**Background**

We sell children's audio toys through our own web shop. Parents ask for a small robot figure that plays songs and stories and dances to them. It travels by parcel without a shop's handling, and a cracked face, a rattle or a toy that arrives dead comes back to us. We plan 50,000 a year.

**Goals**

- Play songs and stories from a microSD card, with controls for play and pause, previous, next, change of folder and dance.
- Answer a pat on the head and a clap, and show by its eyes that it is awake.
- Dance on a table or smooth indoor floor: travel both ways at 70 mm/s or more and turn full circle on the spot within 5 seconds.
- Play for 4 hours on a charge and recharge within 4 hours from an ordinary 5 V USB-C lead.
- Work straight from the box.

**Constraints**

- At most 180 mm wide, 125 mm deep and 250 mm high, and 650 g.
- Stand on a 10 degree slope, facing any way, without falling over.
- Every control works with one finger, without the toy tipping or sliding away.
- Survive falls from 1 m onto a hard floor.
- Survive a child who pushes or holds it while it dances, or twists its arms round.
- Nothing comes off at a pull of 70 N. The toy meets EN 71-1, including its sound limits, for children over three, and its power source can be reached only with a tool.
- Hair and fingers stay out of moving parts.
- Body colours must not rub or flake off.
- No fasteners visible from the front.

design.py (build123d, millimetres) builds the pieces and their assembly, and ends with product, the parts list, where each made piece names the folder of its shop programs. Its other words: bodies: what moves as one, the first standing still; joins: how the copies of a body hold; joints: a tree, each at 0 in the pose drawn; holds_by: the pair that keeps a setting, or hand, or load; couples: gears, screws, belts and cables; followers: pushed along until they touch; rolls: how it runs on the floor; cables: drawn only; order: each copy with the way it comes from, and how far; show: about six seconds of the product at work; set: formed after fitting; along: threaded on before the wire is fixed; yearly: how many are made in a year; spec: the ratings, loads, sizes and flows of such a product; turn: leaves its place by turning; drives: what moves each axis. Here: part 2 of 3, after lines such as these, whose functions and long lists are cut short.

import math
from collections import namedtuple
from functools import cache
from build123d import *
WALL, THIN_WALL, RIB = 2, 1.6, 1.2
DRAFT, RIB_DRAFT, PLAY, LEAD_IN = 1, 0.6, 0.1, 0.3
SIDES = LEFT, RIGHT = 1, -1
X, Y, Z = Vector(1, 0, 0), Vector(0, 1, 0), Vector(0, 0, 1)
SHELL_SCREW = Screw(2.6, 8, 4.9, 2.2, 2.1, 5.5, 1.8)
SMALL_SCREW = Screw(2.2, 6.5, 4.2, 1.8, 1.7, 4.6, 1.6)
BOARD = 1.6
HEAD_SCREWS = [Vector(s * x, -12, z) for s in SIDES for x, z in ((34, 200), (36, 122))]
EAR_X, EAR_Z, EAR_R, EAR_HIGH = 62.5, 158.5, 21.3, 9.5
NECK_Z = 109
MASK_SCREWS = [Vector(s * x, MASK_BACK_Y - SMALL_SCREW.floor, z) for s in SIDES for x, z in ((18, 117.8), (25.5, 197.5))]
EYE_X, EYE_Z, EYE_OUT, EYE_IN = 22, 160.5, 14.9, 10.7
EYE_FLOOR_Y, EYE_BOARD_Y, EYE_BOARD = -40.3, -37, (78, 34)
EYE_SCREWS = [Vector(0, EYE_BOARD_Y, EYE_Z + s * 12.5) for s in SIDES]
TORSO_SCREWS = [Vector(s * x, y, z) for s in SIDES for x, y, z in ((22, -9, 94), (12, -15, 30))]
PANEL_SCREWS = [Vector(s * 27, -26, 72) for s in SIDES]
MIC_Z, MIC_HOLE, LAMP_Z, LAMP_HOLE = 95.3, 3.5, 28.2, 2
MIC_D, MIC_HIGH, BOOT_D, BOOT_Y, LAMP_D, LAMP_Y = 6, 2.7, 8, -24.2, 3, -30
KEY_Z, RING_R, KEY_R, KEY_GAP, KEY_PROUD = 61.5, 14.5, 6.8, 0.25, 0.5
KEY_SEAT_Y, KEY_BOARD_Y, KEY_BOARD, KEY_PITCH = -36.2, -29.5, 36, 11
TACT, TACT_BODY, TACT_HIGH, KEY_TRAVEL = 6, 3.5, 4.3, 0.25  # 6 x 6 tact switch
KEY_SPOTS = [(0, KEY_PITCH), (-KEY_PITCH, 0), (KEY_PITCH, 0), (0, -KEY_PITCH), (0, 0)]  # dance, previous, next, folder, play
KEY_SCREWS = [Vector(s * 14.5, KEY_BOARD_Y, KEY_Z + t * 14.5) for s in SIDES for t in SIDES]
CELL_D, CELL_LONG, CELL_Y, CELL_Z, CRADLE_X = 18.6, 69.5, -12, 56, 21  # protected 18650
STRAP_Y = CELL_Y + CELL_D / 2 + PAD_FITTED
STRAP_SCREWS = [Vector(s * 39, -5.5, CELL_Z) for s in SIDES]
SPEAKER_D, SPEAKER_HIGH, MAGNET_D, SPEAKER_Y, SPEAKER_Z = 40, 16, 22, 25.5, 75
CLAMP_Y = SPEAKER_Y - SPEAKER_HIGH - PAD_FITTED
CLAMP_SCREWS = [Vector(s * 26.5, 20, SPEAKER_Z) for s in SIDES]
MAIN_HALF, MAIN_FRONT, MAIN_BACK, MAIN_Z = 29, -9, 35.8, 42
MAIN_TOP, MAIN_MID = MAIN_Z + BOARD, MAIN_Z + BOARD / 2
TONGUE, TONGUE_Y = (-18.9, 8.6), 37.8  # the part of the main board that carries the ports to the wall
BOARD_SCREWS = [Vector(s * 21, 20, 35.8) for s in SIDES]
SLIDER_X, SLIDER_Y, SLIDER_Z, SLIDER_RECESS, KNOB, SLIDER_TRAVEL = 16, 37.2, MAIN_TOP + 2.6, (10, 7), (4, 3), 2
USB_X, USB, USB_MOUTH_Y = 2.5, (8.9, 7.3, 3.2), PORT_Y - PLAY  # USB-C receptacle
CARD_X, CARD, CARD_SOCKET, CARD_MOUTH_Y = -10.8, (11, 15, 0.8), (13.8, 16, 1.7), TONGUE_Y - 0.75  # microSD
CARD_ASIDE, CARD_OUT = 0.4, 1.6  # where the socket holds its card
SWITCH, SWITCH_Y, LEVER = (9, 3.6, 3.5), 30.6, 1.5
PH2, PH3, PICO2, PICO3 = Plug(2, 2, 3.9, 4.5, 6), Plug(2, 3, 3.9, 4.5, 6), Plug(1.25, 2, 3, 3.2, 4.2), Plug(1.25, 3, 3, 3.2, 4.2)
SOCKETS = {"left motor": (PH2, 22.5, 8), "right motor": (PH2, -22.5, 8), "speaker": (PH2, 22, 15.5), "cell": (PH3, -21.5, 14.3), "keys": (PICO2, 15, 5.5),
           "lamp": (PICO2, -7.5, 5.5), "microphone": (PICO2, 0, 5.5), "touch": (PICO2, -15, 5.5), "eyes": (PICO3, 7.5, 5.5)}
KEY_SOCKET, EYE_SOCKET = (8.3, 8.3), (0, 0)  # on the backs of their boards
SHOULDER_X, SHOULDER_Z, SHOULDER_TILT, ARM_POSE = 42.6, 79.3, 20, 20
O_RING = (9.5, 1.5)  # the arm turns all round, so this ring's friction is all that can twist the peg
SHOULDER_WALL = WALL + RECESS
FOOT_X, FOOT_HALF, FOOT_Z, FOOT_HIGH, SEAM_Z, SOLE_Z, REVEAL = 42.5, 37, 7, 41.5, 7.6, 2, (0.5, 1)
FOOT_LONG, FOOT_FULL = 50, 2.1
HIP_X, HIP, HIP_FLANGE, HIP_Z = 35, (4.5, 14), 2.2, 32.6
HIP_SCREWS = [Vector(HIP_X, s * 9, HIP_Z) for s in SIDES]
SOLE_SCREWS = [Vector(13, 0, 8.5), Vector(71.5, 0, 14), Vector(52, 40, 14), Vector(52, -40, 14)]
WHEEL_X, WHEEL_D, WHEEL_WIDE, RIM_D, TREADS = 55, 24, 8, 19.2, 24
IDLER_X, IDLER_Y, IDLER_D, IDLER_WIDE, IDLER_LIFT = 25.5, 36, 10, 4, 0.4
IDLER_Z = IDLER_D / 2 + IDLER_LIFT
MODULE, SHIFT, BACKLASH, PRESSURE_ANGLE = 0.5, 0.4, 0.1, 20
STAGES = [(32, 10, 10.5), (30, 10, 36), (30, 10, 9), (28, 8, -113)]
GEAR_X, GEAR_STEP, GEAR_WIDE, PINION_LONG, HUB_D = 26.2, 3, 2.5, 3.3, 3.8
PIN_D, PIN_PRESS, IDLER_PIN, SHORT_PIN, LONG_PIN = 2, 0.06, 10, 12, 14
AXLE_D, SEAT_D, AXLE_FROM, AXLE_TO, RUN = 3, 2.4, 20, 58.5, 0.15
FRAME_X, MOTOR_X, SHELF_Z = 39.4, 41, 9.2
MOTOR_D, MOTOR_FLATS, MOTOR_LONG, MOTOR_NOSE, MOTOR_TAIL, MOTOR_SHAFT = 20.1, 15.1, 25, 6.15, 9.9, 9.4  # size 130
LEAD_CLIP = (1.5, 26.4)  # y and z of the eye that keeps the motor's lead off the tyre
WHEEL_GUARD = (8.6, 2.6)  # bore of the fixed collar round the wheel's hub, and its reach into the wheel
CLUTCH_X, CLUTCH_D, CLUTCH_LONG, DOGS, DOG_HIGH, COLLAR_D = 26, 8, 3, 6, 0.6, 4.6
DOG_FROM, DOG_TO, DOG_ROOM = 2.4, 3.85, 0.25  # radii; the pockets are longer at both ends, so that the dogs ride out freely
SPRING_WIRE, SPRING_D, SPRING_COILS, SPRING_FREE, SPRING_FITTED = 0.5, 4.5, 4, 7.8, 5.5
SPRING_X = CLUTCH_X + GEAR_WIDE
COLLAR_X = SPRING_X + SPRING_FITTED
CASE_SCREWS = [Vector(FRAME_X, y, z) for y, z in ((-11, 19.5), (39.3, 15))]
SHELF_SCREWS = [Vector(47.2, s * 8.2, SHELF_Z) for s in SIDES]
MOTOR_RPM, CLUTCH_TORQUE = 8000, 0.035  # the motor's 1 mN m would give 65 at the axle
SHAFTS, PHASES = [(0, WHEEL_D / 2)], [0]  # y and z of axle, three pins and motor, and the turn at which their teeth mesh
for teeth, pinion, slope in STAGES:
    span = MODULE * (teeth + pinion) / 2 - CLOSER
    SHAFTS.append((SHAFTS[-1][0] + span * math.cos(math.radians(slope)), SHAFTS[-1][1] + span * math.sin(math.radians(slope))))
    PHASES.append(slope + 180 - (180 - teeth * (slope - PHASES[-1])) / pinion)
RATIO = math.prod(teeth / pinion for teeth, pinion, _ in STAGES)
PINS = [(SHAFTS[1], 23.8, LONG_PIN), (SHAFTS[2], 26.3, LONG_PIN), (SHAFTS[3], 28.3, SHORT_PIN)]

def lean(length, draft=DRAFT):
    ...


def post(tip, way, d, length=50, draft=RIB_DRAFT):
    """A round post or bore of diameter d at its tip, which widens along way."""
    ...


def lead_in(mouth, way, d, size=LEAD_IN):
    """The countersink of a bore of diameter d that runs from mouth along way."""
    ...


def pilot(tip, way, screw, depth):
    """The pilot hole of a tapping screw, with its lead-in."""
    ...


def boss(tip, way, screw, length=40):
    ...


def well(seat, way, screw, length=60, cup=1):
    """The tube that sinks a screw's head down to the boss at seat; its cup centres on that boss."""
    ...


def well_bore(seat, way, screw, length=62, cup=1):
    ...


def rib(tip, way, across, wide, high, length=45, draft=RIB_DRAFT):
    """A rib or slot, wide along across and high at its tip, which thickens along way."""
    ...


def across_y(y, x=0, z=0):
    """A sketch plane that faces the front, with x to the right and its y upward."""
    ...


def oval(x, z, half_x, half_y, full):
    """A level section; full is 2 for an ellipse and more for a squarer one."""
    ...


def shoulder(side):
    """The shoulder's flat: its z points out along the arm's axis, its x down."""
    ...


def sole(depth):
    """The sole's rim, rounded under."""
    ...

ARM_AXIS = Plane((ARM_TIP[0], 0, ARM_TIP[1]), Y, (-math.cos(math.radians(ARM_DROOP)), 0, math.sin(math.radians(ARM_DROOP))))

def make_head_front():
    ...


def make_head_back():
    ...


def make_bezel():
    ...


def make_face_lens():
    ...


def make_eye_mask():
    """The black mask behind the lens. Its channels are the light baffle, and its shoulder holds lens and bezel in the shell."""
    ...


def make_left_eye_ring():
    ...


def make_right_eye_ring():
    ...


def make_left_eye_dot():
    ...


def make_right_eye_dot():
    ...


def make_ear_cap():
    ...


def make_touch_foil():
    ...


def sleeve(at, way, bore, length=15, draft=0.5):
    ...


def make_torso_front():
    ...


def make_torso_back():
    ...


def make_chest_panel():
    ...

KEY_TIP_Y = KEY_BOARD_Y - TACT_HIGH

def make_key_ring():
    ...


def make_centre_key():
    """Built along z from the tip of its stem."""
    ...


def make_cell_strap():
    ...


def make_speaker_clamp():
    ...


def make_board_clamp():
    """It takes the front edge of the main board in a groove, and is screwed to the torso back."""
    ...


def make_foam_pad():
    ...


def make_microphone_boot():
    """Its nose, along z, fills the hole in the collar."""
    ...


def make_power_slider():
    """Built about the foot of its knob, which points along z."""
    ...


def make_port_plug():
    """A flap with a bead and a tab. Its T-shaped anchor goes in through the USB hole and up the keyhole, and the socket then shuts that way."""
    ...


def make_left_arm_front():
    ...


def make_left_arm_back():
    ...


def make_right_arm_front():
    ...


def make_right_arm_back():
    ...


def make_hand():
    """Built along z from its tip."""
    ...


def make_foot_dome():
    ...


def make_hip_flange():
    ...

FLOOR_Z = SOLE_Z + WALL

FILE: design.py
def make_sole():
    motor_y, motor_z = SHAFTS[-1]
    with BuildPart() as plate:
        add(sole(0))
        add(sole(WALL), mode=Mode.SUBTRACT)
        with BuildSketch(Plane.XY.offset(SEAM_Z - REVEAL[1])):  # the groove under the dome's rim
            Rectangle(400, 400)
            add(Face(oval(FOOT_X, 0, FOOT_HALF - REVEAL[0], FOOT_LONG - REVEAL[0], FOOT_FULL)), mode=Mode.SUBTRACT)
        extrude(amount=2, mode=Mode.SUBTRACT)
        add([well(p, -Z, SHELL_SCREW, p.Z - SOLE_Z) for p in SOLE_SCREWS] + [boss(p, -Z, SMALL_SCREW, SHELF_Z - FLOOR_Z + 0.5) for p in SHELF_SCREWS])
        stop = rib(Vector(MOTOR_X + MOTOR_LONG + 0.85, motor_y, motor_z - 1), -Z, X, RIB, 13, motor_z - FLOOR_Z)
        add(stop - post(Vector(MOTOR_X, motor_y, motor_z), X, MOTOR_TAIL + 2 * PLAY, 30, 0))
        with BuildSketch(Plane((IDLER_X, 0, FLOOR_Z - 0.5))):  # cradles of the idler pins
            with GridLocations(0, 2 * IDLER_Y, 1, 2):
                Rectangle(IDLER_PIN + 0.2 + 2 * RIB, PIN_D + 0.1 + 2 * RIB)
        extrude(amount=IDLER_Z + 1.3 - FLOOR_Z)
        with BuildSketch(Plane((IDLER_X, 0, IDLER_Z - PIN_D / 2))):
            with GridLocations(0, 2 * IDLER_Y, 1, 2):
                Rectangle(IDLER_PIN + 0.2, PIN_D + 0.1)
        extrude(amount=2.5, mode=Mode.SUBTRACT)
        with BuildSketch():  # windows for idlers, wheel and the belly of the gear case
            with Locations([(IDLER_X, s * IDLER_Y) for s in SIDES]):
                Rectangle(IDLER_WIDE + 0.4, IDLER_D + 1.4)
            with Locations((WHEEL_X, 0)):
                RectangleRounded(WHEEL_WIDE + 1.4, 21, 1)
            with Locations((32.6, 2.2)):
                RectangleRounded(17.6, 18, 1)
        extrude(amount=SEAM_Z, mode=Mode.SUBTRACT)
        add([well_bore(p, -Z, SHELL_SCREW, p.Z) for p in SOLE_SCREWS] + [pilot(p, -Z, SMALL_SCREW, SHELF_Z - FLOOR_Z + 0.6) for p in SHELF_SCREWS], mode=Mode.SUBTRACT)
    return plate.part


def tip_radius(teeth):
    return MODULE * (teeth / 2 + (0.85 + SHIFT if teeth < 17 else 0.95 - SHIFT))


def toothed(teeth):
    """The outline of a spur gear. Pinions are shifted out and wheels in."""
    shift, angle = SHIFT if teeth < 17 else -SHIFT, math.radians(PRESSURE_ANGLE)
    pitch = MODULE * teeth / 2
    base, root, tip = pitch * math.cos(angle), pitch - MODULE * (1.2 - shift), tip_radius(teeth)
    involute = lambda a: math.tan(a) - a
    thick = MODULE * (math.pi / 2 + 2 * shift * math.tan(angle)) - BACKLASH / 2
    half = lambda r: thick / (2 * pitch) + involute(angle) - involute(math.acos(min(base / r, 1)))
    flank, edges = [max(base, root), (2 * max(base, root) + tip) / 3, tip], []
    for k in range(teeth):
        at = lambda r, turn: Vector(r * math.cos(2 * math.pi * k / teeth + turn), r * math.sin(2 * math.pi * k / teeth + turn))
        edges += [Edge.make_three_point_arc(*[at(r, s * half(r)) for r in flank]) for s in SIDES]
        edges += [Edge.make_line(at(root, s * half(root)), at(base, s * half(base))) for s in SIDES if root < base]
        edges += [Edge.make_line(at(tip, -half(tip)), at(tip, half(tip))), Edge.make_line(at(root, half(root)), at(root, 2 * math.pi / teeth - half(root)))]
    return Face(Wire(edges))


def stepped_gear(teeth, pinion, hub):
    """A wheel on z = 0 with its pinion below, and a spacing hub above."""
    with BuildPart() as gear:
        extrude(toothed(teeth), GEAR_WIDE, dir=Z)
        extrude(toothed(pinion), PINION_LONG, dir=-Z)
        with BuildSketch(Plane.XY.offset(GEAR_WIDE)):
            Circle(HUB_D / 2)
        extrude(amount=hub)
        with BuildSketch():
            Circle((PIN_D + RUN) / 2)
        extrude(amount=10, both=True, mode=Mode.SUBTRACT)
        add(lead_in(Z * (GEAR_WIDE + hub), -Z, PIN_D + RUN), mode=Mode.SUBTRACT)
    return gear.part


def make_first_gear():
    return stepped_gear(STAGES[3][0], STAGES[2][1], 0.2)


def make_stepped_gear():
    return stepped_gear(STAGES[1][0], STAGES[0][1], GEAR_STEP + 0.2)


def make_motor_pinion():
    with BuildPart() as pinion:
        extrude(toothed(STAGES[3][1]), PINION_LONG, dir=Z)
        with BuildSketch():
            Circle((PIN_D - 0.05) / 2)
        extrude(amount=PINION_LONG, mode=Mode.SUBTRACT)
    return pinion.part


def dogs(grow, longer=0):
    """The clutch's face teeth on z = 0, with flanks of 45 degrees."""
    half, high, start = 0.3 + DOG_HIGH + grow, DOG_HIGH + grow, DOG_FROM - longer
    section = Face(Wire.make_polygon([(start, -half, 0), (start, half, 0), (start, half - high, high), (start, high - half, high)]))
    return [Solid.extrude(section, X * (DOG_TO + longer - start)).rotate(Axis.Z, k * 360 / DOGS) for k in range(DOGS)]


def make_output_gear():
    with BuildPart() as gear:
        extrude(toothed(STAGES[0][0]), GEAR_WIDE, dir=Z)
        with BuildSketch():
            Circle((AXLE_D + RUN) / 2)
        extrude(amount=GEAR_WIDE, mode=Mode.SUBTRACT)
        add([*dogs(0.03, DOG_ROOM), lead_in(Z * GEAR_WIDE, -Z, AXLE_D + RUN)], mode=Mode.SUBTRACT)
    return gear.part


HUB_RELIEF = 0.3  # the hub's middle is sunk clear of the scar of the gear's gate


def make_clutch_hub():
    with BuildPart() as hub:
        with BuildSketch(Plane.XZ):
            bore = SEAT_D / 2 - 0.02
            Polygon((bore + 0.15, -HUB_RELIEF), (DOG_FROM - 0.35, -HUB_RELIEF), (DOG_FROM - 0.25, 0), (CLUTCH_D / 2, 0), (CLUTCH_D / 2 - 0.05, -CLUTCH_LONG),
                    (bore, -CLUTCH_LONG), (bore, -HUB_RELIEF - LEAD_IN), align=None)
        revolve(axis=Axis.Z)
        add(dogs(0))
    return hub.part


def make_clutch_spring():
    with BuildPart() as spring:
        with BuildSketch():
            Circle(SPRING_D / 2)
            Circle(SPRING_D / 2 - SPRING_WIRE, mode=Mode.SUBTRACT)
        extrude(amount=SPRING_FITTED)
    return spring.part


COLLAR_LONG = 1.2
WHEEL_SEAT = WHEEL_X - WHEEL_WIDE / 2
AXLE_PROFILE = [(0, AXLE_FROM), (SEAT_D / 2 - 0.3, AXLE_FROM), (SEAT_D / 2, AXLE_FROM + 0.5), (SEAT_D / 2, CLUTCH_X - HUB_RELIEF), (AXLE_D / 2, CLUTCH_X - HUB_RELIEF),
                (AXLE_D / 2, COLLAR_X), (COLLAR_D / 2, COLLAR_X), (COLLAR_D / 2, COLLAR_X + COLLAR_LONG), (AXLE_D / 2, COLLAR_X + COLLAR_LONG),
                (AXLE_D / 2, WHEEL_SEAT), (SEAT_D / 2, WHEEL_SEAT), (SEAT_D / 2, AXLE_TO - 0.5), (SEAT_D / 2 - 0.3, AXLE_TO), (0, AXLE_TO)]


def make_axle():
    """Clutch hub and wheel are pressed up to shoulders, on knurled seats thin enough to pass through the gear and the bearing."""
    with BuildPart() as axle:
        with BuildSketch(Plane.XZ):
            Polygon(*AXLE_PROFILE, align=None)
        revolve(axis=Axis.Z)
    return axle.part


BEAD = (0.5, 0.8)  # height and half width of the ridge that holds the tyre


def make_wheel():
    """Of nylon, which bears grease and the knurl's strain. The knurl drives it; the plain bore is only 0.02 tight."""
    half, rim, bore = WHEEL_WIDE / 2, RIM_D / 2, SEAT_D / 2 - 0.01
    with BuildPart() as wheel:
        with BuildSketch(Plane.XZ):
            Polygon((bore, 0), (rim + BEAD[0], 0), (rim + BEAD[0], BEAD[1] - BEAD[0]), (rim, BEAD[1]), (rim - 0.05, half), (rim - 1.4, half), (rim - 1.5, 0.8),
                    (3.1, 0.8), (3, half), (bore, half), align=None)
            mirror(about=Plane.XZ)
            Polygon((bore, -half), (bore + 0.15, -half), (bore, LEAD_IN - half), align=None, mode=Mode.SUBTRACT)
        revolve(axis=Axis.Z)
    return wheel.part


def make_tyre():
    half, rim, r = WHEEL_WIDE / 2, RIM_D / 2 - 0.25, WHEEL_D / 2
    with BuildPart() as tyre:
        with BuildSketch(Plane.XZ):
            Polygon((rim + BEAD[0], 0), (r, 0), (r - 0.04, half - 0.6), (r - 0.6, half), (rim, half), (rim, BEAD[1]), (rim + BEAD[0], BEAD[1] - BEAD[0]), align=None)
            mirror(about=Plane.XZ)
        revolve(axis=Axis.Z)
        with BuildSketch():
            with PolarLocations(r + 0.1, TREADS, 180 / TREADS):
                Circle(0.6)
        extrude(amount=half, both=True, mode=Mode.SUBTRACT)
    return tyre.part


def make_idler():
    half, r, bore = IDLER_WIDE / 2, IDLER_D / 2, (PIN_D + RUN) / 2
    with BuildPart() as idler:
        with BuildSketch(Plane.XZ):
            with BuildLine():
                Polyline((r - 0.4, half - 0.3), (2.4, half - 0.3), (2.2, half), (bore, half), (bore, -half), (2.2, -half), (2.4, 0.3 - half), (r - 0.4, 0.3 - half))
                ThreePointArc((r - 0.4, 0.3 - half), (r, 0), (r - 0.4, half - 0.3))
            make_face()
        revolve(axis=Axis.Z)
        add(lead_in(Z * half, -Z, 2 * bore), mode=Mode.SUBTRACT)
    return idler.part


def belt(circles, grow):
    """The outline round circles of centre and radius, listed anticlockwise."""
    circles, runs = [(Vector(c), r + grow) for c, r in circles], []
    for (a, ra), (b, rb) in zip(circles, circles[1:] + circles[:1]):
        runs.append(math.atan2((b - a).Y, (b - a).X) - math.acos((ra - rb) / (b - a).length))
    on = lambda k, turn: circles[k][0] + Vector(math.cos(turn), math.sin(turn)) * circles[k][1]
    edges = []
    for k, turn in enumerate(runs):
        sweep = (turn - runs[k - 1]) % (2 * math.pi)
        edges += [Edge.make_three_point_arc(on(k, turn - sweep), on(k, turn - sweep / 2), on(k, turn)), Edge.make_line(on(k, turn), on((k + 1) % len(runs), turn))]
    return Face(Wire(edges))


WHEEL_ROOMS = [(SHAFTS[k], tip_radius(STAGES[k][0]) + 0.5) for k in range(4)]
GEAR_ROOM = [WHEEL_ROOMS[0], WHEEL_ROOMS[1], (SHAFTS[4], 3.4), WHEEL_ROOMS[3], WHEEL_ROOMS[2]]
LOW_ROOM = [WHEEL_ROOMS[0], WHEEL_ROOMS[1], (SHAFTS[2], 3.8)]
PINION_ENDS = [GEAR_X + GEAR_STEP * k - PINION_LONG - RUN for k in (1, 2, 3)]
HUB_ENDS = [GEAR_X + GEAR_STEP * k + GEAR_WIDE + 0.2 + RUN for k in (2, 3, 3)]
COVER_SINK = 0.5  # the cover's countersinks find the pins and the axle
CLUTCH_END, BEARING_END = CLUTCH_X - CLUTCH_LONG - RUN, WHEEL_SEAT - 0.6


def on_shaft(shaft, x):
    return Vector(x, *shaft)


def gear_room(grow):
    """The stepped room of the gears, grown by a wall."""
    with BuildPart() as room:
        for circles, end in ((GEAR_ROOM, PINION_ENDS[2]), (LOW_ROOM, PINION_ENDS[0])):
            extrude(Plane.YZ.offset(FRAME_X) * belt(circles, grow + 0.15), FRAME_X - end + grow, dir=-X, taper=RIB_DRAFT)
        add(post(on_shaft(SHAFTS[0], CLUTCH_END - grow), X, CLUTCH_D + 1 + 2 * grow, 8))
        add(post(on_shaft(SHAFTS[4], MOTOR_X - MOTOR_SHAFT - 0.6 - grow), X, PIN_D + 1 + 2 * grow, 3))
    return room.part


def case_ears():
    with BuildSketch() as ears:
        for p, (shaft, _) in zip(CASE_SCREWS, (WHEEL_ROOMS[0], WHEEL_ROOMS[3])):
            add(belt([((p.Y, p.Z), 3), (shaft, 6)], 0))
    return ears.sketch


def motor_outline(grow):
    with BuildSketch() as outline:
        Circle(MOTOR_D / 2 + grow)
        Rectangle(2 * MOTOR_D, MOTOR_FLATS + 2 * grow, mode=Mode.INTERSECT)
    return outline.sketch


def make_gear_cover():
    with BuildPart() as cover:
        add(gear_room(RIB))
        extrude(Plane.YZ.offset(FRAME_X) * case_ears(), SMALL_SCREW.floor, dir=-X)
        add([post(on_shaft(shaft, x - RIB), X, 4.4, 4) for shaft, x, _ in (PINS[0], PINS[2])] + [post(on_shaft(SHAFTS[0], AXLE_FROM), X, 5.8, 4)])
        add(gear_room(0), mode=Mode.SUBTRACT)
        add(post(on_shaft(SHAFTS[2], PINION_ENDS[1]), -X, 4.2, GEAR_STEP + 0.5))
        for (shaft, x, length), mouth in zip(PINS, PINION_ENDS):
            add([post(on_shaft(shaft, x - PLAY), X, PIN_D + 0.05, length, 0), lead_in(on_shaft(shaft, mouth), -X, PIN_D + 0.05, COVER_SINK)], mode=Mode.SUBTRACT)
        add([post(on_shaft(SHAFTS[0], 0), X, SEAT_D + RUN, FRAME_X, 0), lead_in(on_shaft(SHAFTS[0], CLUTCH_END), -X, SEAT_D + RUN, COVER_SINK)], mode=Mode.SUBTRACT)
        add([post(p, -X, SMALL_SCREW.d + 0.3, 2, 0) for p in CASE_SCREWS], mode=Mode.SUBTRACT)
    return cover.part


def make_gear_frame():
    motor = Plane(on_shaft(SHAFTS[4], MOTOR_X), Y, X)
    with BuildPart() as frame:
        with BuildSketch(Plane.YZ.offset(FRAME_X)):
            add([belt(GEAR_ROOM, RIB + 0.15), case_ears(), Pos(*SHAFTS[4]) * motor_outline(RIB + 0.2)])
            with Locations((0, SHELF_Z + 0.8)):
                Rectangle(23, 3)
            with Locations(LEAD_CLIP):
                Circle(2.8)
                Rectangle(5, 5, align=(Align.CENTER, Align.MAX))
                Circle(1.3, mode=Mode.SUBTRACT)
                Rectangle(1.05, 4, align=(Align.CENTER, Align.MIN), mode=Mode.SUBTRACT)
        extrude(amount=MOTOR_X - FRAME_X)
        extrude(motor * motor_outline(RIB + 0.15), 7, dir=X, taper=RIB_DRAFT)  # socket of the motor
        extrude(motor.offset(7) * motor_outline(0.12), 7, dir=-X, taper=RIB_DRAFT, mode=Mode.SUBTRACT)
        with BuildSketch(Plane.YZ.offset(FRAME_X)):  # the lip that locates the cover
            add(belt(GEAR_ROOM, 0.05))
            add(belt(GEAR_ROOM, -1), mode=Mode.SUBTRACT)
            with Locations(SHAFTS[4]):
                Circle(5, mode=Mode.SUBTRACT)
        extrude(amount=-1)
        for k, end in enumerate((COLLAR_X + COLLAR_LONG + RUN, *HUB_ENDS)):
            add(post(on_shaft(SHAFTS[k], end), X, 4.4 if k else 5.8, FRAME_X + 0.5 - end, DRAFT))
        add([post(on_shaft(SHAFTS[0], BEARING_END), -X, 5.8, BEARING_END - FRAME_X - 0.5, DRAFT)] + [post(p + X * 5.4, -X, SMALL_SCREW.boss, 5) for p in CASE_SCREWS])
        bore, reach = WHEEL_GUARD
        add(sleeve(on_shaft(SHAFTS[0], WHEEL_SEAT + reach), -X, bore, WHEEL_SEAT + reach - FRAME_X - 0.5))  # the collar that keeps hair off the axle
        shelf_end = Vector(BEARING_END - 0.5, 0, SHELF_Z + SMALL_SCREW.floor / 2)  # the shelf that is screwed to the sole
        add(rib(shelf_end, -X, Y, 22.3, SMALL_SCREW.floor - 2 * lean(shelf_end.X - SHELF_SCREWS[0].X, RIB_DRAFT), BEARING_END - MOTOR_X))
        with BuildSketch(Plane.XY.offset(SHELF_Z - 1)):
            with Locations([(p.X + 2, p.Y) for p in SHELF_SCREWS]):
                SlotCenterToCenter(4, SMALL_SCREW.d + 0.2)
        extrude(amount=SMALL_SCREW.floor + 2, mode=Mode.SUBTRACT)
        add(post(on_shaft(SHAFTS[0], BEARING_END), -X, AXLE_D + RUN, 16), mode=Mode.SUBTRACT)  # the axle runs in its outer end
        for (shaft, x, length), mouth in zip(PINS, HUB_ENDS):  # the pins are pressed down to the floors of their holes
            add([post(on_shaft(shaft, x), X, PIN_D - PIN_PRESS, length, 0), lead_in(on_shaft(shaft, mouth), X, PIN_D - PIN_PRESS)], mode=Mode.SUBTRACT)
        add([post(motor.origin, -X, MOTOR_NOSE + RUN, 2, 0)] + [pilot(p, X, SMALL_SCREW, 6) for p in CASE_SCREWS], mode=Mode.SUBTRACT)
    return frame.part


# ---------------------------------------------------------------- boards, bare, with their parts' side up

MAIN_OUTLINE = [(MAIN_HALF, MAIN_BACK - 4), (MAIN_HALF - 7, MAIN_BACK), (TONGUE[1], MAIN_BACK), (TONGUE[1], TONGUE_Y), (TONGUE[0], TONGUE_Y),
                (-MAIN_HALF, MAIN_BACK - 4), (-MAIN_HALF, MAIN_FRONT), (MAIN_HALF, MAIN_FRONT)]
BOARD_HOLE = 2.4


def make_main_board():
    with BuildPart() as board:
        with BuildSketch() as outline:
            Polygon(*MAIN_OUTLINE, align=None)
            fillet(outline.vertices(), 0.5)
        extrude(amount=BOARD)
    return board.part


def make_key_board():
    with BuildPart() as board:
        with BuildSketch():
            RectangleRounded(KEY_BOARD, KEY_BOARD, 3)
            with Locations([(p.X, p.Z - KEY_Z) for p in KEY_SCREWS]):
                Circle(BOARD_HOLE / 2, mode=Mode.SUBTRACT)
        extrude(amount=BOARD)
    return board.part


def make_eye_board():
    with BuildPart() as board:
        with BuildSketch():
            SlotOverall(*EYE_BOARD)
            with Locations([(p.X, p.Z - EYE_Z) for p in EYE_SCREWS]):
                Circle(BOARD_HOLE / 2, mode=Mode.SUBTRACT)
        extrude(amount=BOARD)
    return board.part


# ---------------------------------------------------------------- bought parts

STANDING = (Align.CENTER, Align.CENTER, Align.MIN)


def revolved(*profile):
    with BuildPart() as part:
        with BuildSketch(Plane.XZ):
            Polygon(*profile, align=None)
        revolve(axis=Axis.Z)
    return part.part


def make_screw(screw):
    r, rim = screw.d / 2, screw.head / 2
    with BuildPart() as part:
        add(revolved((0, -screw.length), (0.2 * r, -screw.length), (r, 0.8 * screw.d - screw.length), (r, 0), (rim, 0), (rim, 0.55 * screw.head_high),
                     (0.67 * rim, screw.head_high), (0, screw.head_high)))
        with BuildSketch(Plane.XY.offset(screw.head_high)):
            with PolarLocations(0, 2, 0, 180):
                Rectangle(screw.d, 0.5)
        extrude(amount=-1.1, mode=Mode.SUBTRACT)
    return part.part


def make_pin(length):
    r = PIN_D / 2
    return revolved((0, 0), (r - 0.2, 0), (r, 0.2), (r, length - 0.2), (r - 0.2, length), (0, length))


def make_o_ring():
    with BuildPart() as ring:
        Torus((O_RING[0] + O_RING[1]) / 2, O_RING[1] / 2)
    return ring.part


def make_motor():
    """The can, with the shaft's end toward -z, and two tags that carry the capacitor."""
    with BuildPart() as can:
        extrude(motor_outline(0), MOTOR_LONG, dir=Z)
        add([post(Z * -1.7, Z, MOTOR_NOSE, 1.7, 0), post(Z * MOTOR_LONG, Z, MOTOR_TAIL, 2.3, 0)])
        with Locations([(s * 3, MOTOR_FLATS / 2 + 1, MOTOR_LONG - 2.5) for s in SIDES]):
            Box(0.4, 3, 2)
        with Locations((0, MOTOR_FLATS / 2 + 1.4, MOTOR_LONG - 2.5)):
            Box(5.6, 1.4, 2)
        add(post(Z * -2, Z, PIN_D + 0.05, MOTOR_LONG + 2, 0), mode=Mode.SUBTRACT)
    return can.part


def make_motor_shaft():
    return revolved((0, -MOTOR_SHAFT), (PIN_D / 2 - 0.2, -MOTOR_SHAFT), (PIN_D / 2, 0.2 - MOTOR_SHAFT), (PIN_D / 2, MOTOR_LONG - PLAY), (0, MOTOR_LONG - PLAY))


def make_cell():
    r, half = CELL_D / 2, CELL_LONG / 2
    return revolved((0, -half), (r - 0.6, -half), (r, 0.6 - half), (r, half - 0.6), (r - 0.6, half), (0, half))


def make_speaker():
    r, m = SPEAKER_D / 2, MAGNET_D / 2
    return revolved((0, 2), (5, 4), (r - 2.5, 1), (r - 2.5, 0), (r, 0), (r, 2.5), (r - 2, 3), (m, 9), (m, SPEAKER_HIGH), (0, SPEAKER_HIGH))


def make_microphone():
    return revolved((0, 0), (MIC_D / 2, 0), (MIC_D / 2, MIC_HIGH), (0, MIC_HIGH))


def make_lamp():
    with BuildPart() as lamp:
        Cylinder(1.9, 1, align=STANDING)
        Cylinder(LAMP_D / 2, 3.66, align=STANDING)
        with Locations((0, 0, 3.66)):
            Sphere(LAMP_D / 2)
        with Locations([(s * 1.25, 0, -2) for s in SIDES]):
            Box(0.5, 0.5, 4)
    return lamp.part


def make_tact_switch():
    with BuildPart() as switch:
        Box(TACT, TACT, TACT_BODY, align=STANDING)
        with Locations((0, 0, 1.5 - KEY_TRAVEL)):
            Cylinder(1.8, TACT_BODY, align=STANDING, mode=Mode.SUBTRACT)
    return switch.part


def make_tact_plunger():
    return revolved((0, 1.5), (1.75, 1.5), (1.75, TACT_HIGH), (0, TACT_HIGH))


def make_slide_switch():
    with BuildPart() as switch:
        Box(*SWITCH, align=STANDING)
        with Locations((0, 0.6, SWITCH[2] / 2)):
            Box(LEVER + SLIDER_TRAVEL, SWITCH[1], LEVER + PLAY, mode=Mode.SUBTRACT)
        with Locations((0, -0.3, SWITCH[2] / 2)):
            Box(5 + SLIDER_TRAVEL, 2, LEVER + PLAY, mode=Mode.SUBTRACT)
    return switch.part


def make_slide_lever():
    with BuildPart() as lever:
        with Locations((0, -0.3, SWITCH[2] / 2)):
            Box(5, 1.9, LEVER)
        with Locations((0, SWITCH[1] / 2, SWITCH[2] / 2)):
            Box(LEVER, 4, LEVER)
    return lever.part


def make_usb_socket():
    """Its mouth lies at y = 0."""
    with BuildPart() as socket:
        with BuildSketch(across_y(0, 0, USB[2] / 2)):
            RectangleRounded(USB[0], USB[2], 1.4)
        extrude(amount=USB[1])
        with BuildSketch(across_y(0, 0, USB[2] / 2)):
            SlotOverall(8.34, 2.56)
            Rectangle(6.7, 0.7, mode=Mode.SUBTRACT)
        extrude(amount=6.2, mode=Mode.SUBTRACT)
    return socket.part


def make_card_socket():
    with BuildPart() as socket:
        Box(*CARD_SOCKET, align=(Align.CENTER, Align.MAX, Align.MIN))
        with Locations((CARD_ASIDE, 0, CARD_SOCKET[2] / 2)):
            Box(CARD[0] + 0.05, CARD[1] - CARD_OUT, CARD[2], align=(Align.CENTER, Align.MAX, Align.CENTER), mode=Mode.SUBTRACT)
    return socket.part


def make_card():
    with BuildPart() as card:
        with BuildSketch():
            RectangleRounded(CARD[0], CARD[1], 0.8)
        extrude(amount=CARD[2] / 2, both=True)
    return card.part


def plug_outline(plug, grow):
    """A plug's housing with its polarising rib."""
    with BuildSketch() as outline:
        Rectangle(plug.pitch * (plug.ways - 1) + plug.extra - 1 + 2 * grow, plug.deep - 1 + 2 * grow)
        with Locations((0, plug.deep / 2 - 0.5)):
            Rectangle(1 + 2 * grow, 1)
    return outline.sketch


def make_socket(plug):
    with BuildPart() as socket:
        Box(plug.pitch * (plug.ways - 1) + plug.extra, plug.deep, plug.high, align=STANDING)
        extrude(Pos(0, 0, 1.2) * plug_outline(plug, 0), plug.high, dir=Z, mode=Mode.SUBTRACT)
    return socket.part


def make_plug(plug):
    with BuildPart() as housing:
        extrude(Pos(0, 0, 1.2) * plug_outline(plug, 0.02), plug.high + 0.5, dir=Z)
    return housing.part


# ---------------------------------------------------------------- places

def at(point, way=Z, across=None):
    """The place that puts a piece's origin at point with its z along way."""
    return Plane(origin=point, x_dir=across, z_dir=way).location


def arm_place(side):
    return Pos(side * SHOULDER_X, 0, SHOULDER_Z) * Rot(0, -side * SHOULDER_TILT, 0) * Rot(-ARM_POSE, 0, 0)


def handed(point, side):
    return Vector(side * point.X, point.Y, point.Z)


def gear_place(k, x):
    return at(on_shaft(SHAFTS[k], x), X, Y) * Rot(0, 0, PHASES[k])


FEET = [Rot(0, 0, 0), Rot(0, 0, 180)]
KEY_BOARD_AT, EYE_BOARD_AT = across_y(KEY_BOARD_Y + BOARD, 0, KEY_Z).location, across_y(EYE_BOARD_Y + BOARD, 0, EYE_Z).location
SOCKET_PLACES = {name: (plug, Pos(x, y, MAIN_TOP)) for name, (plug, x, y) in SOCKETS.items()}
SOCKET_PLACES |= {"key board": (PICO2, KEY_BOARD_AT * Pos(*KEY_SOCKET) * Rot(180, 0, 0)), "eye board": (PICO3, EYE_BOARD_AT * Pos(*EYE_SOCKET) * Rot(180, 0, 0))}
SLIDER_ON = SLIDER_X + SLIDER_TRAVEL / 2


def sockets(plug):
    return [place for kind, place in SOCKET_PLACES.values() if kind == plug]


if __name__ == "__main__":
    shell_screw, small_screw = make_screw(SHELL_SCREW), make_screw(SMALL_SCREW)
    idler_pin, short_pin, long_pin = make_pin(IDLER_PIN), make_pin(SHORT_PIN), make_pin(LONG_PIN)
    ear, hand, o_ring, tact, plunger = make_ear_cap(), make_hand(), make_o_ring(), make_tact_switch(), make_tact_plunger()
    foot_dome, sole_plate, hip_flange, frame, cover = make_foot_dome(), make_sole(), make_hip_flange(), make_gear_frame(), make_gear_cover()
    motor, motor_shaft, motor_pinion, first_gear, step_gear = make_motor(), make_motor_shaft(), make_motor_pinion(), make_first_gear(), make_stepped_gear()
    output_gear, hub, spring, axle, wheel, tyre, idler = make_output_gear(), make_clutch_hub(), make_clutch_spring(), make_axle(), make_wheel(), make_tyre(), make_idler()
    socket, housing = {p: make_socket(p) for p in (PH2, PH3, PICO2, PICO3)}, {p: make_plug(p) for p in (PH2, PH3, PICO2, PICO3)}
    pad, big, small = make_foam_pad(), SHELL_SCREW.floor, SMALL_SCREW.floor
    assembly = Compound(children=[
        Location() * make_torso_front(),  # Torso front-1
        Location() * make_torso_back(),  # Torso back-1
        Location() * make_chest_panel(),  # Chest panel-1
        Location() * make_key_ring(),  # Key ring-1
        at((0, KEY_TIP_Y, KEY_Z), -Y, X) * make_centre_key(),  # Centre key-1
        KEY_BOARD_AT * make_key_board(),  # Key board-1
        *[KEY_BOARD_AT * Pos(x, z, BOARD) * tact for x, z in KEY_SPOTS],  # Tact switch
        *[KEY_BOARD_AT * Pos(x, z, BOARD) * plunger for x, z in KEY_SPOTS],  # Tact plunger
        at((0, BOOT_Y, MIC_Z), -Y) * make_microphone_boot(),  # Microphone boot-1
        at((0, BOOT_Y + 1, MIC_Z), Y) * make_microphone(),  # Microphone-1
        at((0, LAMP_Y + 1, LAMP_Z), -Y, X) * make_lamp(),  # Charge lamp-1
        at((0, CELL_Y, CELL_Z), X) * make_cell(),  # Cell-1
        at((0, STRAP_Y, CELL_Z), -Y, X) * pad,  # Foam pad-1
        at((0, CLAMP_Y, SPEAKER_Z), Y, X) * pad,  # Foam pad-2
        Location() * make_cell_strap(),  # Cell strap-1
        at((0, SPEAKER_Y, SPEAKER_Z), -Y) * make_speaker(),  # Speaker-1
        Location() * make_speaker_clamp(),  # Speaker clamp-1
        Pos(0, 0, MAIN_Z) * make_main_board(),  # Main board-1
        Location() * make_board_clamp(),  # Board clamp-1

        Pos(USB_X, USB_MOUTH_Y, MAIN_TOP) * make_usb_socket(),  # USB socket-1
        Pos(CARD_X, CARD_MOUTH_Y, MAIN_TOP) * make_card_socket(),  # Card socket-1
        Pos(CARD_X + CARD_ASIDE, CARD_MOUTH_Y + CARD_OUT - CARD[1] / 2, MAIN_TOP + CARD_SOCKET[2] / 2) * make_card(),  # Memory card-1
        Pos(SLIDER_X, SWITCH_Y, MAIN_TOP) * make_slide_switch(),  # Power switch-1
        Pos(SLIDER_ON, SWITCH_Y, MAIN_TOP) * make_slide_lever(),  # Power switch lever-1
        at((SLIDER_ON, SLIDER_Y - RIB - PLAY, SLIDER_Z), Y, -X) * make_power_slider(),  # Power slider-1
        Location() * make_port_plug(),  # Port plug-1
        *[place * socket[PH2] for place in sockets(PH2)],  # PH2 socket
        *[place * housing[PH2] for place in sockets(PH2)],  # PH2 plug
        *[place * socket[PH3] for place in sockets(PH3)],  # PH3 socket
        *[place * housing[PH3] for place in sockets(PH3)],  # PH3 plug
        *[place * socket[PICO2] for place in sockets(PICO2)],  # Pico2 socket
        *[place * housing[PICO2] for place in sockets(PICO2)],  # Pico2 plug
        *[place * socket[PICO3] for place in sockets(PICO3)],  # Pico3 socket
        *[place * housing[PICO3] for place in sockets(PICO3)],  # Pico3 plug
        *[at(p + Y * big, Y) * shell_screw for p in TORSO_SCREWS],  # Torso screw
        *[at(p + Y * small, Y) * small_screw for p in PANEL_SCREWS],  # Panel screw
        *[at(p + Y * BOARD, Y) * small_screw for p in KEY_SCREWS],  # Key board screw
        *[at(p + Y * small, Y) * small_screw for p in STRAP_SCREWS],  # Strap screw
        *[at(p - Y * small, -Y) * small_screw for p in CLAMP_SCREWS],  # Clamp screw
        *[at(p - Y * small, -Y) * small_screw for p in BOARD_SCREWS],  # Board clamp screw
        Location() * make_head_front(),  # Head front-1
        Location() * make_head_back(),  # Head back-1
        Location() * make_bezel(),  # Bezel-1
        Location() * make_face_lens(),  # Face lens-1
        Location() * make_eye_mask(),  # Eye mask-1
        Location() * make_left_eye_ring(),  # Left eye ring-1
        Location() * make_right_eye_ring(),  # Right eye ring-1
        Location() * make_left_eye_dot(),  # Left eye dot-1
        Location() * make_right_eye_dot(),  # Right eye dot-1
        EYE_BOARD_AT * make_eye_board(),  # Eye board-1
        Location() * make_touch_foil(),  # Touch foil-1
        *[at((s * (EAR_X + 0.05), 0, EAR_Z), X * s) * ear for s in SIDES],  # Ear cap
        *[at(p + Y * big, Y) * shell_screw for p in HEAD_SCREWS],  # Head screw
        *[at(p + Y * small, Y) * small_screw for p in MASK_SCREWS],  # Mask screw
        *[at(p + Y * BOARD, Y) * small_screw for p in EYE_SCREWS],  # Eye board screw
        arm_place(LEFT) * make_left_arm_front(),  # Left arm front-1
        arm_place(LEFT) * make_left_arm_back(),  # Left arm back-1
        arm_place(RIGHT) * make_right_arm_front(),  # Right arm front-1
        arm_place(RIGHT) * make_right_arm_back(),  # Right arm back-1
        *[arm_place(s) * at(handed(ARM_AXIS.origin, s), handed(ARM_AXIS.z_dir, s)) * hand for s in SIDES],  # Hand
        *[arm_place(s) * at((-s * SHOULDER_WALL / 2, 0, 0), X) * o_ring for s in SIDES],  # Shoulder ring
        *[foot * foot_dome for foot in FEET],  # Foot dome
        *[foot * sole_plate for foot in FEET],  # Sole
        *[foot * hip_flange for foot in FEET],  # Hip flange
        *[foot * frame for foot in FEET],  # Gear frame
        *[foot * cover for foot in FEET],  # Gear cover
        *[foot * at(on_shaft(SHAFTS[4], MOTOR_X), X, Y) * motor for foot in FEET],  # Motor
        *[foot * gear_place(4, MOTOR_X) * motor_shaft for foot in FEET],  # Motor shaft
        *[foot * gear_place(4, GEAR_X + 3 * GEAR_STEP) * motor_pinion for foot in FEET],  # Motor pinion
        *[foot * gear_place(3, GEAR_X + 3 * GEAR_STEP) * first_gear for foot in FEET],  # First gear
        *[foot * gear_place(k, GEAR_X + k * GEAR_STEP) * step_gear for foot in FEET for k in (1, 2)],  # Stepped gear
        *[foot * gear_place(0, CLUTCH_X) * output_gear for foot in FEET],  # Output gear
        *[foot * gear_place(0, CLUTCH_X) * hub for foot in FEET],  # Clutch hub
        *[foot * gear_place(0, SPRING_X) * spring for foot in FEET],  # Clutch spring
        *[foot * gear_place(0, 0) * axle for foot in FEET],  # Axle
        *[foot * gear_place(0, WHEEL_X) * wheel for foot in FEET],  # Wheel
        *[foot * gear_place(0, WHEEL_X) * tyre for foot in FEET],  # Tyre
        *[foot * at(on_shaft(shaft, x), X) * long_pin for foot in FEET for shaft, x, _ in PINS[:2]],  # Long gear pin
        *[foot * at(on_shaft(*PINS[2][:2]), X) * short_pin for foot in FEET],  # Short gear pin
        *[foot * at((IDLER_X, s * IDLER_Y, IDLER_Z), X) * idler for foot in FEET for s in SIDES],  # Idler
        *[foot * at((IDLER_X - IDLER_PIN / 2, s * IDLER_Y, IDLER_Z), X) * idler_pin for foot in FEET for s in SIDES],  # Idler pin
        *[foot * at(p - X * small, -X) * small_screw for foot in FEET for p in CASE_SCREWS],  # Case screw
        *[foot * at(p + Z * small) * small_screw for foot in FEET for p in SHELF_SCREWS],  # Gearbox screw
        *[foot * at(p - Z * big, -Z) * shell_screw for foot in FEET for p in HIP_SCREWS],  # Hip screw
        *[foot * at(p - Z * big, -Z) * shell_screw for foot in FEET for p in SOLE_SCREWS],  # Sole screw
    ])


# ---------------------------------------------------------------- product

WHITE, BLUE, BLACK, NATURAL = "#ececf1 plastic", "#559be0 plastic", "black plastic", "#f1ecdc plastic"
POM, NAMES = "acetal (POM)", {LEFT: "left", RIGHT: "right"}
MADE = {
    "Head front": ("ABS", WHITE), "Head back": ("ABS", WHITE), "Bezel": ("ABS", BLUE), "Face lens": ("PC", "smoked black clear"), "Eye mask": ("ABS", "#0a0a0a plastic"),
    # Rings and dots are of clear PC with frosted faces, and have the colour that they show when lit
    "Left eye ring": ("PC", "#ffdc00 plastic"), "Right eye ring": ("PC", "#ffdc00 plastic"), "Left eye dot": ("PC", "#ffffff plastic"), "Right eye dot": ("PC", "#ffffff plastic"),
    "Ear cap": ("ABS", BLUE), "Touch foil": ("copper", "copper"), "Eye board": ("FR4", "white plastic"),
    "Torso front": ("ABS", WHITE), "Torso back": ("ABS", WHITE), "Chest panel": ("ABS", BLUE), "Key ring": ("ABS", WHITE), "Centre key": ("ABS", BLUE),
    "Key board": ("FR4", "green plastic"), "Main board": ("FR4", "green plastic"), "Cell strap": ("ABS", WHITE), "Foam pad": ("foam", "black foam"),
    "Speaker clamp": ("ABS", WHITE), "Board clamp": ("ABS", WHITE), "Microphone boot": ("silicone", "black rubber"), "Power slider": ("ABS", BLUE), "Port plug": ("TPE", WHITE),
    "Left arm front": ("ABS", WHITE), "Left arm back": ("ABS", WHITE), "Right arm front": ("ABS", WHITE), "Right arm back": ("ABS", WHITE), "Hand": ("ABS", BLUE),
    "Foot dome": ("ABS", WHITE), "Sole": ("ABS", WHITE), "Hip flange": ("ABS", WHITE), "Gear frame": ("PA6", "grey plastic"), "Gear cover": ("PA6", "grey plastic"),
    "Motor pinion": ("PA6", NATURAL), "First gear": (POM, NATURAL), "Stepped gear": (POM, NATURAL), "Output gear": (POM, NATURAL), "Clutch hub": ("PA6", NATURAL),
    "Clutch spring": ("spring steel", "steel"), "Axle": ("cold-heading steel C10C", "nickel"), "Wheel": ("PA6", NATURAL), "Tyre": ("TPE", "grey rubber"), "Idler": (POM, NATURAL),
}
MOTOR_NAME, TACT_NAME, SWITCH_NAME = "DC motor 130, 3.7 V 0.45 A, 8000 rpm, with knurled shaft and 100 nF capacitor", "tact switch 6 x 6 x 4.3, 0.7 N", "slide switch JS102011SAQN, 6 V 0.3 A"
BOUGHT = {
    "Motor": (MOTOR_NAME, "zinc steel", "steel", 16), "Motor shaft": (MOTOR_NAME, "steel", "steel", 0.8),
    "Cell": ("Li-ion battery pack 18650, 3.7 V 2000 mAh, with protection circuit and thermistor", "#2f6fc0 plastic", "steel", 46),
    "Speaker": ("speaker 40 mm, 4 ohm 3 W", "zinc steel", "steel", 28), "Microphone": ("electret microphone 6 x 2.7", BLACK, "aluminium", 0.2),
    "Tact switch": (TACT_NAME, BLACK, "PA6", 0.2), "Tact plunger": (TACT_NAME, BLACK, "PA6", 0.05),
    "Power switch": (SWITCH_NAME, "steel", "steel", 0.3), "Power switch lever": (SWITCH_NAME, BLACK, "PA6", 0.05),
    "USB socket": ("USB-C socket TYPE-C-31-M-12, 16 pins, 5 V 3 A", "steel", "stainless steel 304", 0.6), "Card socket": ("microSD socket DM3AT", "steel", "stainless steel 304", 0.5),
    "Memory card": ("microSD card", BLACK, "PC", 0.3),
    **{f"{name} {part}": (f"{kind} {part}, {plug.ways} ways", NATURAL, "PA6", 0.2) for part in ("socket", "plug")
       for name, kind, plug in (("PH2", "JST PH", PH2), ("PH3", "JST PH", PH3), ("Pico2", "PicoBlade", PICO2), ("Pico3", "PicoBlade", PICO3))},
}
PLUG_NAMES = {PH2: "PH2", PH3: "PH3", PICO2: "Pico2", PICO3: "Pico3"}


def copies(name, first, last=None):
    return [f"{name}-{k}" for k in range(first, (last or first) + 1)]


def connector(name, part):
    plug = SOCKET_PLACES[name][0]
    return f"{PLUG_NAMES[plug]} {part}-{[n for n, (kind, _) in SOCKET_PLACES.items() if kind == plug].index(name) + 1}"


def put(names, way=None, travel=30):
    step = {"put": [names] if isinstance(names, str) else names}
    return step | ({"from": list(way), "travel": travel} if way else {})


def group(name, *steps):
    return {"group": name, "steps": list(steps)}


def moved(place, point):
    return (place * Pos(point)).position


def arm_steps(side, k):
    name, back = NAMES[side].capitalize(), moved(arm_place(side), Y) - arm_place(side).position
    return group(f"{NAMES[side]} arm", put(f"{name} arm front-1"), put(f"Hand-{k}", back, 15), put(f"{name} arm back-1", back, 15),
                 put(f"Shoulder ring-{k}", -shoulder(side).z_dir, 12))


def foot_steps(side, k):
    name, out, pair = NAMES[side], X * side, (2 * k - 1, 2 * k)
    return [
        group(f"{name} clutch", put(f"Axle-{k}"), put(f"Clutch spring-{k}", -out, 16), put(f"Output gear-{k}", -out, 12), put(f"Clutch hub-{k}", -out, 10)),
        group(f"{name} motor", put([f"Motor-{k}", f"Motor shaft-{k}"]), put(f"Motor pinion-{k}", -out, 8)),
        group(f"{name} wheel", put(f"Wheel-{k}"), put(f"Tyre-{k}", out, 10)),
        group(f"{name} gearbox", put(f"Gear frame-{k}"), put([*copies("Long gear pin", *pair), f"Short gear pin-{k}"], -out, 8), put(f"First gear-{k}", -out, 16),
              put(f"Stepped gear-{2 * k}", -out, 16), put(f"Stepped gear-{2 * k - 1}", -out, 16), put(f"@{name} clutch", -out, 40), put(f"Gear cover-{k}", -out, 22),
              put(copies("Case screw", *pair), -out, 25), put(f"@{name} motor", out, 20), put(f"@{name} wheel", out, 12)),
        *[group(f"idler {n}", put(f"Idler-{n}"), put(f"Idler pin-{n}", out, 10)) for n in pair],
        group(f"{name} dome", put(f"Foot dome-{k}"), put(f"Hip flange-{k}", Z, 20), put(copies("Hip screw", *pair), -Z, 35)),
        group(f"{name} foot", put(f"Sole-{k}"), put(f"@{name} gearbox", Z, 20), put(copies("Gearbox screw", *pair), Z, 30), *[put(f"@idler {n}", Z, 35) for n in pair],
              put(f"@{name} dome", Z, 30), put(copies("Sole screw", 4 * k - 3, 4 * k), -Z, 15)),
    ]


def drive_joints(side, k):
    name, place = NAMES[side], FEET[k - 1]
    hinge = lambda body, point: {"name": body, "type": "hinge", "on": "frame", "moves": body, "at": list(moved(place, point)), "axis": list(X)}
    train = [hinge(f"{name} {part}", on_shaft(SHAFTS[n], GEAR_X + n * GEAR_STEP + 1)) for n, part in enumerate(TRAIN)]
    return train + [hinge(f"idler {2 * k - 1 + n}", Vector(IDLER_X, s * IDLER_Y, IDLER_Z)) for n, s in enumerate(SIDES)]


def train_copies(k):
    return [f"Output gear-{k}", f"Stepped gear-{2 * k - 1}", f"Stepped gear-{2 * k}", f"First gear-{k}", f"Motor pinion-{k}"]


def lead(colours, *way, d=0.9):
    """Wires side by side along rows of point, heading and the step from wire to wire."""
    return [{"d": d, "finish": f"{colour} plastic", "through": [["frame", list(Vector(p) + Vector(step) * (k - (len(colours) - 1) / 2)), list(Vector(heading).normalized())]
                                                                 for p, heading, step in way]} for k, colour in enumerate(colours)]


def plug_end(name, inward=1):
    plug, place = SOCKET_PLACES[name]
    return moved(place, Z * (plug.high + 1.7)), (place.position - moved(place, Z)) * inward, X * plug.pitch


def over_strap(x, step=1.2):
    """The way between cell strap and speaker clamp."""
    return (x, 2.6, 66.3), (0, 0.8, -1), X * step


def hairpin(x, front=-17, back=-3.5):
    """A loop of spare lead above the cell."""
    return [((x, front, 84), Z, SIDE_BY_SIDE), ((x, (front + back) / 2, 101), Y, SIDE_BY_SIDE), ((x, back, 84), -Z, SIDE_BY_SIDE)]


def motor_lead(side):
    in_foot = [((MOTOR_X + MOTOR_LONG - 2.5, SHAFTS[4][0], SHAFTS[4][1] + MOTOR_FLATS / 2 + 2.5), (-0.6, 0, 1), (0, 6, 0)), ((55, 19, 28), (-1, -0.9, 0), (-0.8, 1, 0)),
               ((MOTOR_X + 1, *LEAD_CLIP), -X, Y), ((FRAME_X, *LEAD_CLIP), -X, Y), ((HIP_X, 0, HIP_Z + 1), Z, (0, 1.2, 0))]
    in_torso = [((HIP_X, 1, 43), (0, 0.25, 1), (1.2, 0, 0)), ((33.5, 6.5, 53), (-0.25, 0.4, 1), (1.2, 0, 0)), ((28.5, 8, 58), -X, (0, 0, 1.2))]
    end, heading, step = plug_end(f"{NAMES[side]} motor")
    rows = [[moved(FEET[SIDES.index(side)], Vector(v)) for v in row] for row in in_foot]
    return lead(PAIR, *rows, *[[handed(Vector(v), side) for v in row] for row in in_torso], (end, heading, -step * side))


TRAIN = ["wheel", "third gear", "second gear", "first gear", "rotor"]
PAIR, SIDE_BY_SIDE = ("red", "black"), (1.2, 0, 0)
BOTH = [(LEFT, 1), (RIGHT, 2)]
KEYS, RINGS = ["dance", "previous", "next", "folder"], ["Left eye ring", "Right eye ring"]
ROCK = math.degrees(math.atan(KEY_TRAVEL / KEY_PITCH))

product = {
    "name": "Children's story and dancing robot",
    "yearly": 50000,
    "pieces": {
        **{name: {"folder": name.lower().replace(" ", "_"), "material": material, "finish": finish} | ({"set": True} if name in RINGS else {})
           for name, (material, finish) in MADE.items()},
        **{name: {"bought": sold, "finish": finish, "material": material, "grams": grams} for name, (sold, finish, material, grams) in BOUGHT.items()},
        **{f"{name} screw": {"bought": "TAPPING 2.6x8"} for name in ("Torso", "Head", "Hip", "Sole")},
        **{f"{name} screw": {"bought": "TAPPING 2.2x6.5"} for name in ("Panel", "Key board", "Strap", "Clamp", "Board clamp", "Mask", "Eye board", "Case", "Gearbox")},
        "Long gear pin": {"bought": "ISO2338 2x14"}, "Short gear pin": {"bought": "ISO2338 2x12"}, "Idler pin": {"bought": "ISO2338 2x10"},
        "Shoulder ring": {"bought": "ORING 9.5x1.5"}, "Charge lamp": {"bought": "LED 3", "finish": "#200808 plastic"},
    },
    "bodies": {
        "frame": ["Torso front-1"],
        **{f"{NAMES[s]} arm": [f"{NAMES[s].capitalize()} arm {half}-1" for half in ("front", "back")] + [f"Hand-{k}", f"Shoulder ring-{k}"] for s, k in BOTH},
        # The output gear is loose on the axle and turns with it only through the sprung face teeth, which slip under overload
        **{f"{NAMES[s]} wheel": [f"{name}-{k}" for name in ("Axle", "Wheel", "Tyre", "Clutch hub", "Output gear", "Clutch spring")] for s, k in BOTH},
        **{f"{NAMES[s]} {TRAIN[n]}": [train_copies(k)[n]] for s, k in BOTH for n in (1, 2, 3)},
        **{f"{NAMES[s]} rotor": [f"Motor shaft-{k}", f"Motor pinion-{k}"] for s, k in BOTH},
        **{f"idler {n}": [f"Idler-{n}"] for n in range(1, 5)},
        "key ring": ["Key ring-1"], "centre key": ["Centre key-1"],
        **{f"{name} plunger": [f"Tact plunger-{k}"] for k, name in enumerate([*KEYS, "play"], 1)},
        "slider": ["Power slider-1", "Power switch lever-1"],  # the fork has 0.2 of play on the lever
    },
    "joins": [
        # Hub, wheel and pinion grip by knurls, which stand 0.1 proud and are not drawn; tyre, boot and the port plug's bead are stretched or squeezed; plugs hold by their contacts
        *[[f"{a}-{k}", f"{b}-{k}", "press"] for _, k in BOTH for a, b in (("Clutch hub", "Axle"), ("Wheel", "Axle"), ("Tyre", "Wheel"), ("Motor pinion", "Motor shaft"))],
        *[[pin, f"Gear frame-{k}", "press"] for _, k in BOTH for pin in (*copies("Long gear pin", 2 * k - 1, 2 * k), f"Short gear pin-{k}")],
        *[[f"{name}-1", "Eye mask-1", "stake"] for name in RINGS],
        *[[f"{name.capitalize()} arm front-1", f"{name.capitalize()} arm back-1", "glue"] for name in NAMES.values()],  # solvent cement, which welds the seam
        *[[name, "Key board-1", "solder"] for name in [*copies("Tact switch", 1, 5), connector("key board", "socket")]],
        *[[name, "Main board-1", "solder"] for name in ["USB socket-1", "Card socket-1", "Power switch-1", *[connector(n, "socket") for n in SOCKETS]]],
        [connector("eye board", "socket"), "Eye board-1", "solder"],
        *[[connector(name, "plug"), connector(name, "socket"), "press"] for name in SOCKET_PLACES],
        ["Touch foil-1", "Head front-1", "glue"], ["Foam pad-1", "Cell strap-1", "glue"], ["Foam pad-2", "Speaker clamp-1", "glue"], ["Port plug-1", "Torso back-1", "press"],
        ["Microphone-1", "Microphone boot-1", "press"], ["Microphone boot-1", "Torso front-1", "press"], ["Charge lamp-1", "Torso front-1", "glue"],
    ],
    "joints": [
        *[joint for s, k in BOTH for joint in drive_joints(s, k)],
        *[{"name": f"{NAMES[s]} shoulder", "type": "hinge", "on": "frame", "moves": f"{NAMES[s]} arm", "at": list(shoulder(s).offset(-SHOULDER_WALL / 2).origin),
           "axis": list(shoulder(s).z_dir * -s), "holds_by": [f"Shoulder ring-{k}", "Torso back-1"]} for s, k in BOTH],
        # The keys float on their switches with 0.3 to 0.4 of end play, which the finger takes up; the switches' domes return them. The ring rocks on two plungers
        {"name": "key ring", "type": "ball", "on": "frame", "moves": "key ring", "at": [0, KEY_TIP_Y, KEY_Z], "axis": list(Y),
         "range": {"tilt": [-ROCK, ROCK], "lean": [-ROCK, ROCK], "turn": [-0.6, 0.6]}, "holds_by": "hand"},
        {"name": "centre key", "type": "slide", "on": "frame", "moves": "centre key", "at": [0, KEY_SEAT_Y, KEY_Z], "axis": list(Y), "range": [0, KEY_TRAVEL], "holds_by": "hand"},
        *[{"name": f"{name} plunger", "type": "slide", "on": "frame", "moves": f"{name} plunger", "at": [x, KEY_TIP_Y + 1.5, KEY_Z + z], "axis": list(Y), "range": [0, KEY_TRAVEL]}
          for name, (x, z) in zip([*KEYS, "play"], KEY_SPOTS)],
        {"name": "power", "type": "slide", "on": "frame", "moves": "slider", "at": [SLIDER_ON, SLIDER_Y - RIB, SLIDER_Z], "axis": list(-X), "range": [0, SLIDER_TRAVEL],
         "holds_by": ["Power switch lever-1", "Power switch-1"]},
    ],
    "couples": [{"follows": f"{NAMES[s]} {TRAIN[n + 1]}", "drive": f"{NAMES[s]} {TRAIN[n]}", "ratio": -teeth / pinion, "between": [train_copies(k)[n + 1], train_copies(k)[n]]}
                for s, k in BOTH for n, (teeth, pinion, _) in enumerate(STAGES)],
    "followers": [{"joint": f"{name} plunger", "between": [f"Tact plunger-{k}", "Key ring-1" if name in KEYS else "Centre key-1"], "toward": -1} for k, name in enumerate([*KEYS, "play"], 1)],
    # The clutch, not the motor, sets the peak torque.
    "drives": [{"joint": f"{NAMES[s]} wheel", "by": [f"Motor-{k}", f"Motor shaft-{k}"], "rated": 0.03, "peak": CLUTCH_TORQUE, "speed": round(MOTOR_RPM * 6 / RATIO)} for s, k in BOTH],
    # The idlers stand 0.4 above the tyres, so the toy leans on one pair at a time
    "rolls": {"along": list(-Y), "wheels": [[f"{NAMES[s]} wheel", f"Tyre-{k}"] for s, k in BOTH] + [[f"idler {n}", f"Idler-{n}"] for n in range(1, 5)]},
    # Rails: USB 5 V feeds the 0.8 A charger and, through a diode, the toy, while a switch parts the cell from the load and the bridges sleep. Otherwise the protected cell,
    # 3.7 V, feeds it through a 2 A resettable fuse. Behind a load switch that the slider gates lie the DRV8833 bridges (each limited to 0.43 A; a motor draws 0.3 A when its
    # clutch slips), the amplifier (0.5 W at most into 4 ohms), the eye LEDs (0.1 A) and a 3.3 V 0.6 A regulator for controller, decoder, flash, card and touch chip.
    # Leads: bridge A to the left motor and bridge B to the right one through the hips; amplifier to speaker; two low-side switches to the eyes and the touch chip to the foil
    # through the neck; key ladder and microphone to analogue inputs; charger to the lamp. No brakes, encoders or stop button: the slider cuts the drives.
    # The four leads of the torso front lie in loops, which let it stand 60 off while they are plugged in.
    # The others are cut 30 longer than drawn; the touch lead uses one way of its plug
    "cables": [
        *motor_lead(LEFT), *motor_lead(RIGHT),
        *lead(("red", "black", "yellow"), ((-CELL_LONG / 2, CELL_Y - 1, CELL_Z + 7), (-0.7, 0, 1), Y * 1.5), ((-35, -14, 72), (0.6, -0.2, 1), Y * 1.5),
              ((-24, -17, 80), (1, -0.2, 0.7), (0.5, 1.3, -0.6)), ((-14, -18, 90), (0.2, 0, 1), X * 1.5), ((-13.5, -11.5, 98), Y, X * 1.5), ((-16, -6, 86), (-0.4, 0, -1), X * 1.6),
              ((-23, -3.5, 73), (-0.3, 0.5, -1), X * 2), over_strap(-24, 2), ((-22, 13, 58), (0, 0.5, -1), X * 2), plug_end("cell"), d=1.3),
        *lead(PAIR, ((10.6, SPEAKER_Y - 5.6, SPEAKER_Z - 10.6), (0.5, -0.6, -0.4), (2, 0, 2)), ((19, 15.5, 60), (0.8, 0, -0.7), (1, 0, 1)), plug_end("speaker")),
        *lead(("white", "black"), plug_end("key board", -1), ((17, -15, 70), X, Y * -1.2), ((27, -14, 77), Z, (0.8, -0.9, 0)), ((13.5, -17, 92), (-0.3, 0, 1), SIDE_BY_SIDE),
              *hairpin(12.5)[1:], over_strap(14.5), plug_end("keys")),
        *lead(PAIR, ((0, BOOT_Y + 1 + MIC_HIGH, MIC_Z), Y, X * 2), ((1, -16.5, 90), -Z, SIDE_BY_SIDE), ((1, -14.5, 69), Y, SIDE_BY_SIDE), *hairpin(1, -11.5), over_strap(0),
              plug_end("microphone")),
        *lead(PAIR, ((0, LAMP_Y + 5, LAMP_Z), Y, X * 2.5), ((-2, -20, 34), Z, SIDE_BY_SIDE), ((-5, -24.5, 56), Z, SIDE_BY_SIDE), *hairpin(-6.5), over_strap(-7.5), plug_end("lamp")),
        *lead(("red", "yellow", "white"), plug_end("eye board", -1), ((3, -4, 138), (0, 0.3, -1), SIDE_BY_SIDE), ((6, 0, NECK_Z), -Z, SIDE_BY_SIDE),
              ((7, -2, 78), -Z, SIDE_BY_SIDE), over_strap(7.5), plug_end("eyes")),
        *lead(("blue",), ((0, -12, 215.6), -Z, X), ((-6, 2, 170), -Z, X), ((-8, 0, NECK_Z), -Z, X), ((-14, -2, 78), -Z, X), over_strap(-15), plug_end("touch")),
    ],
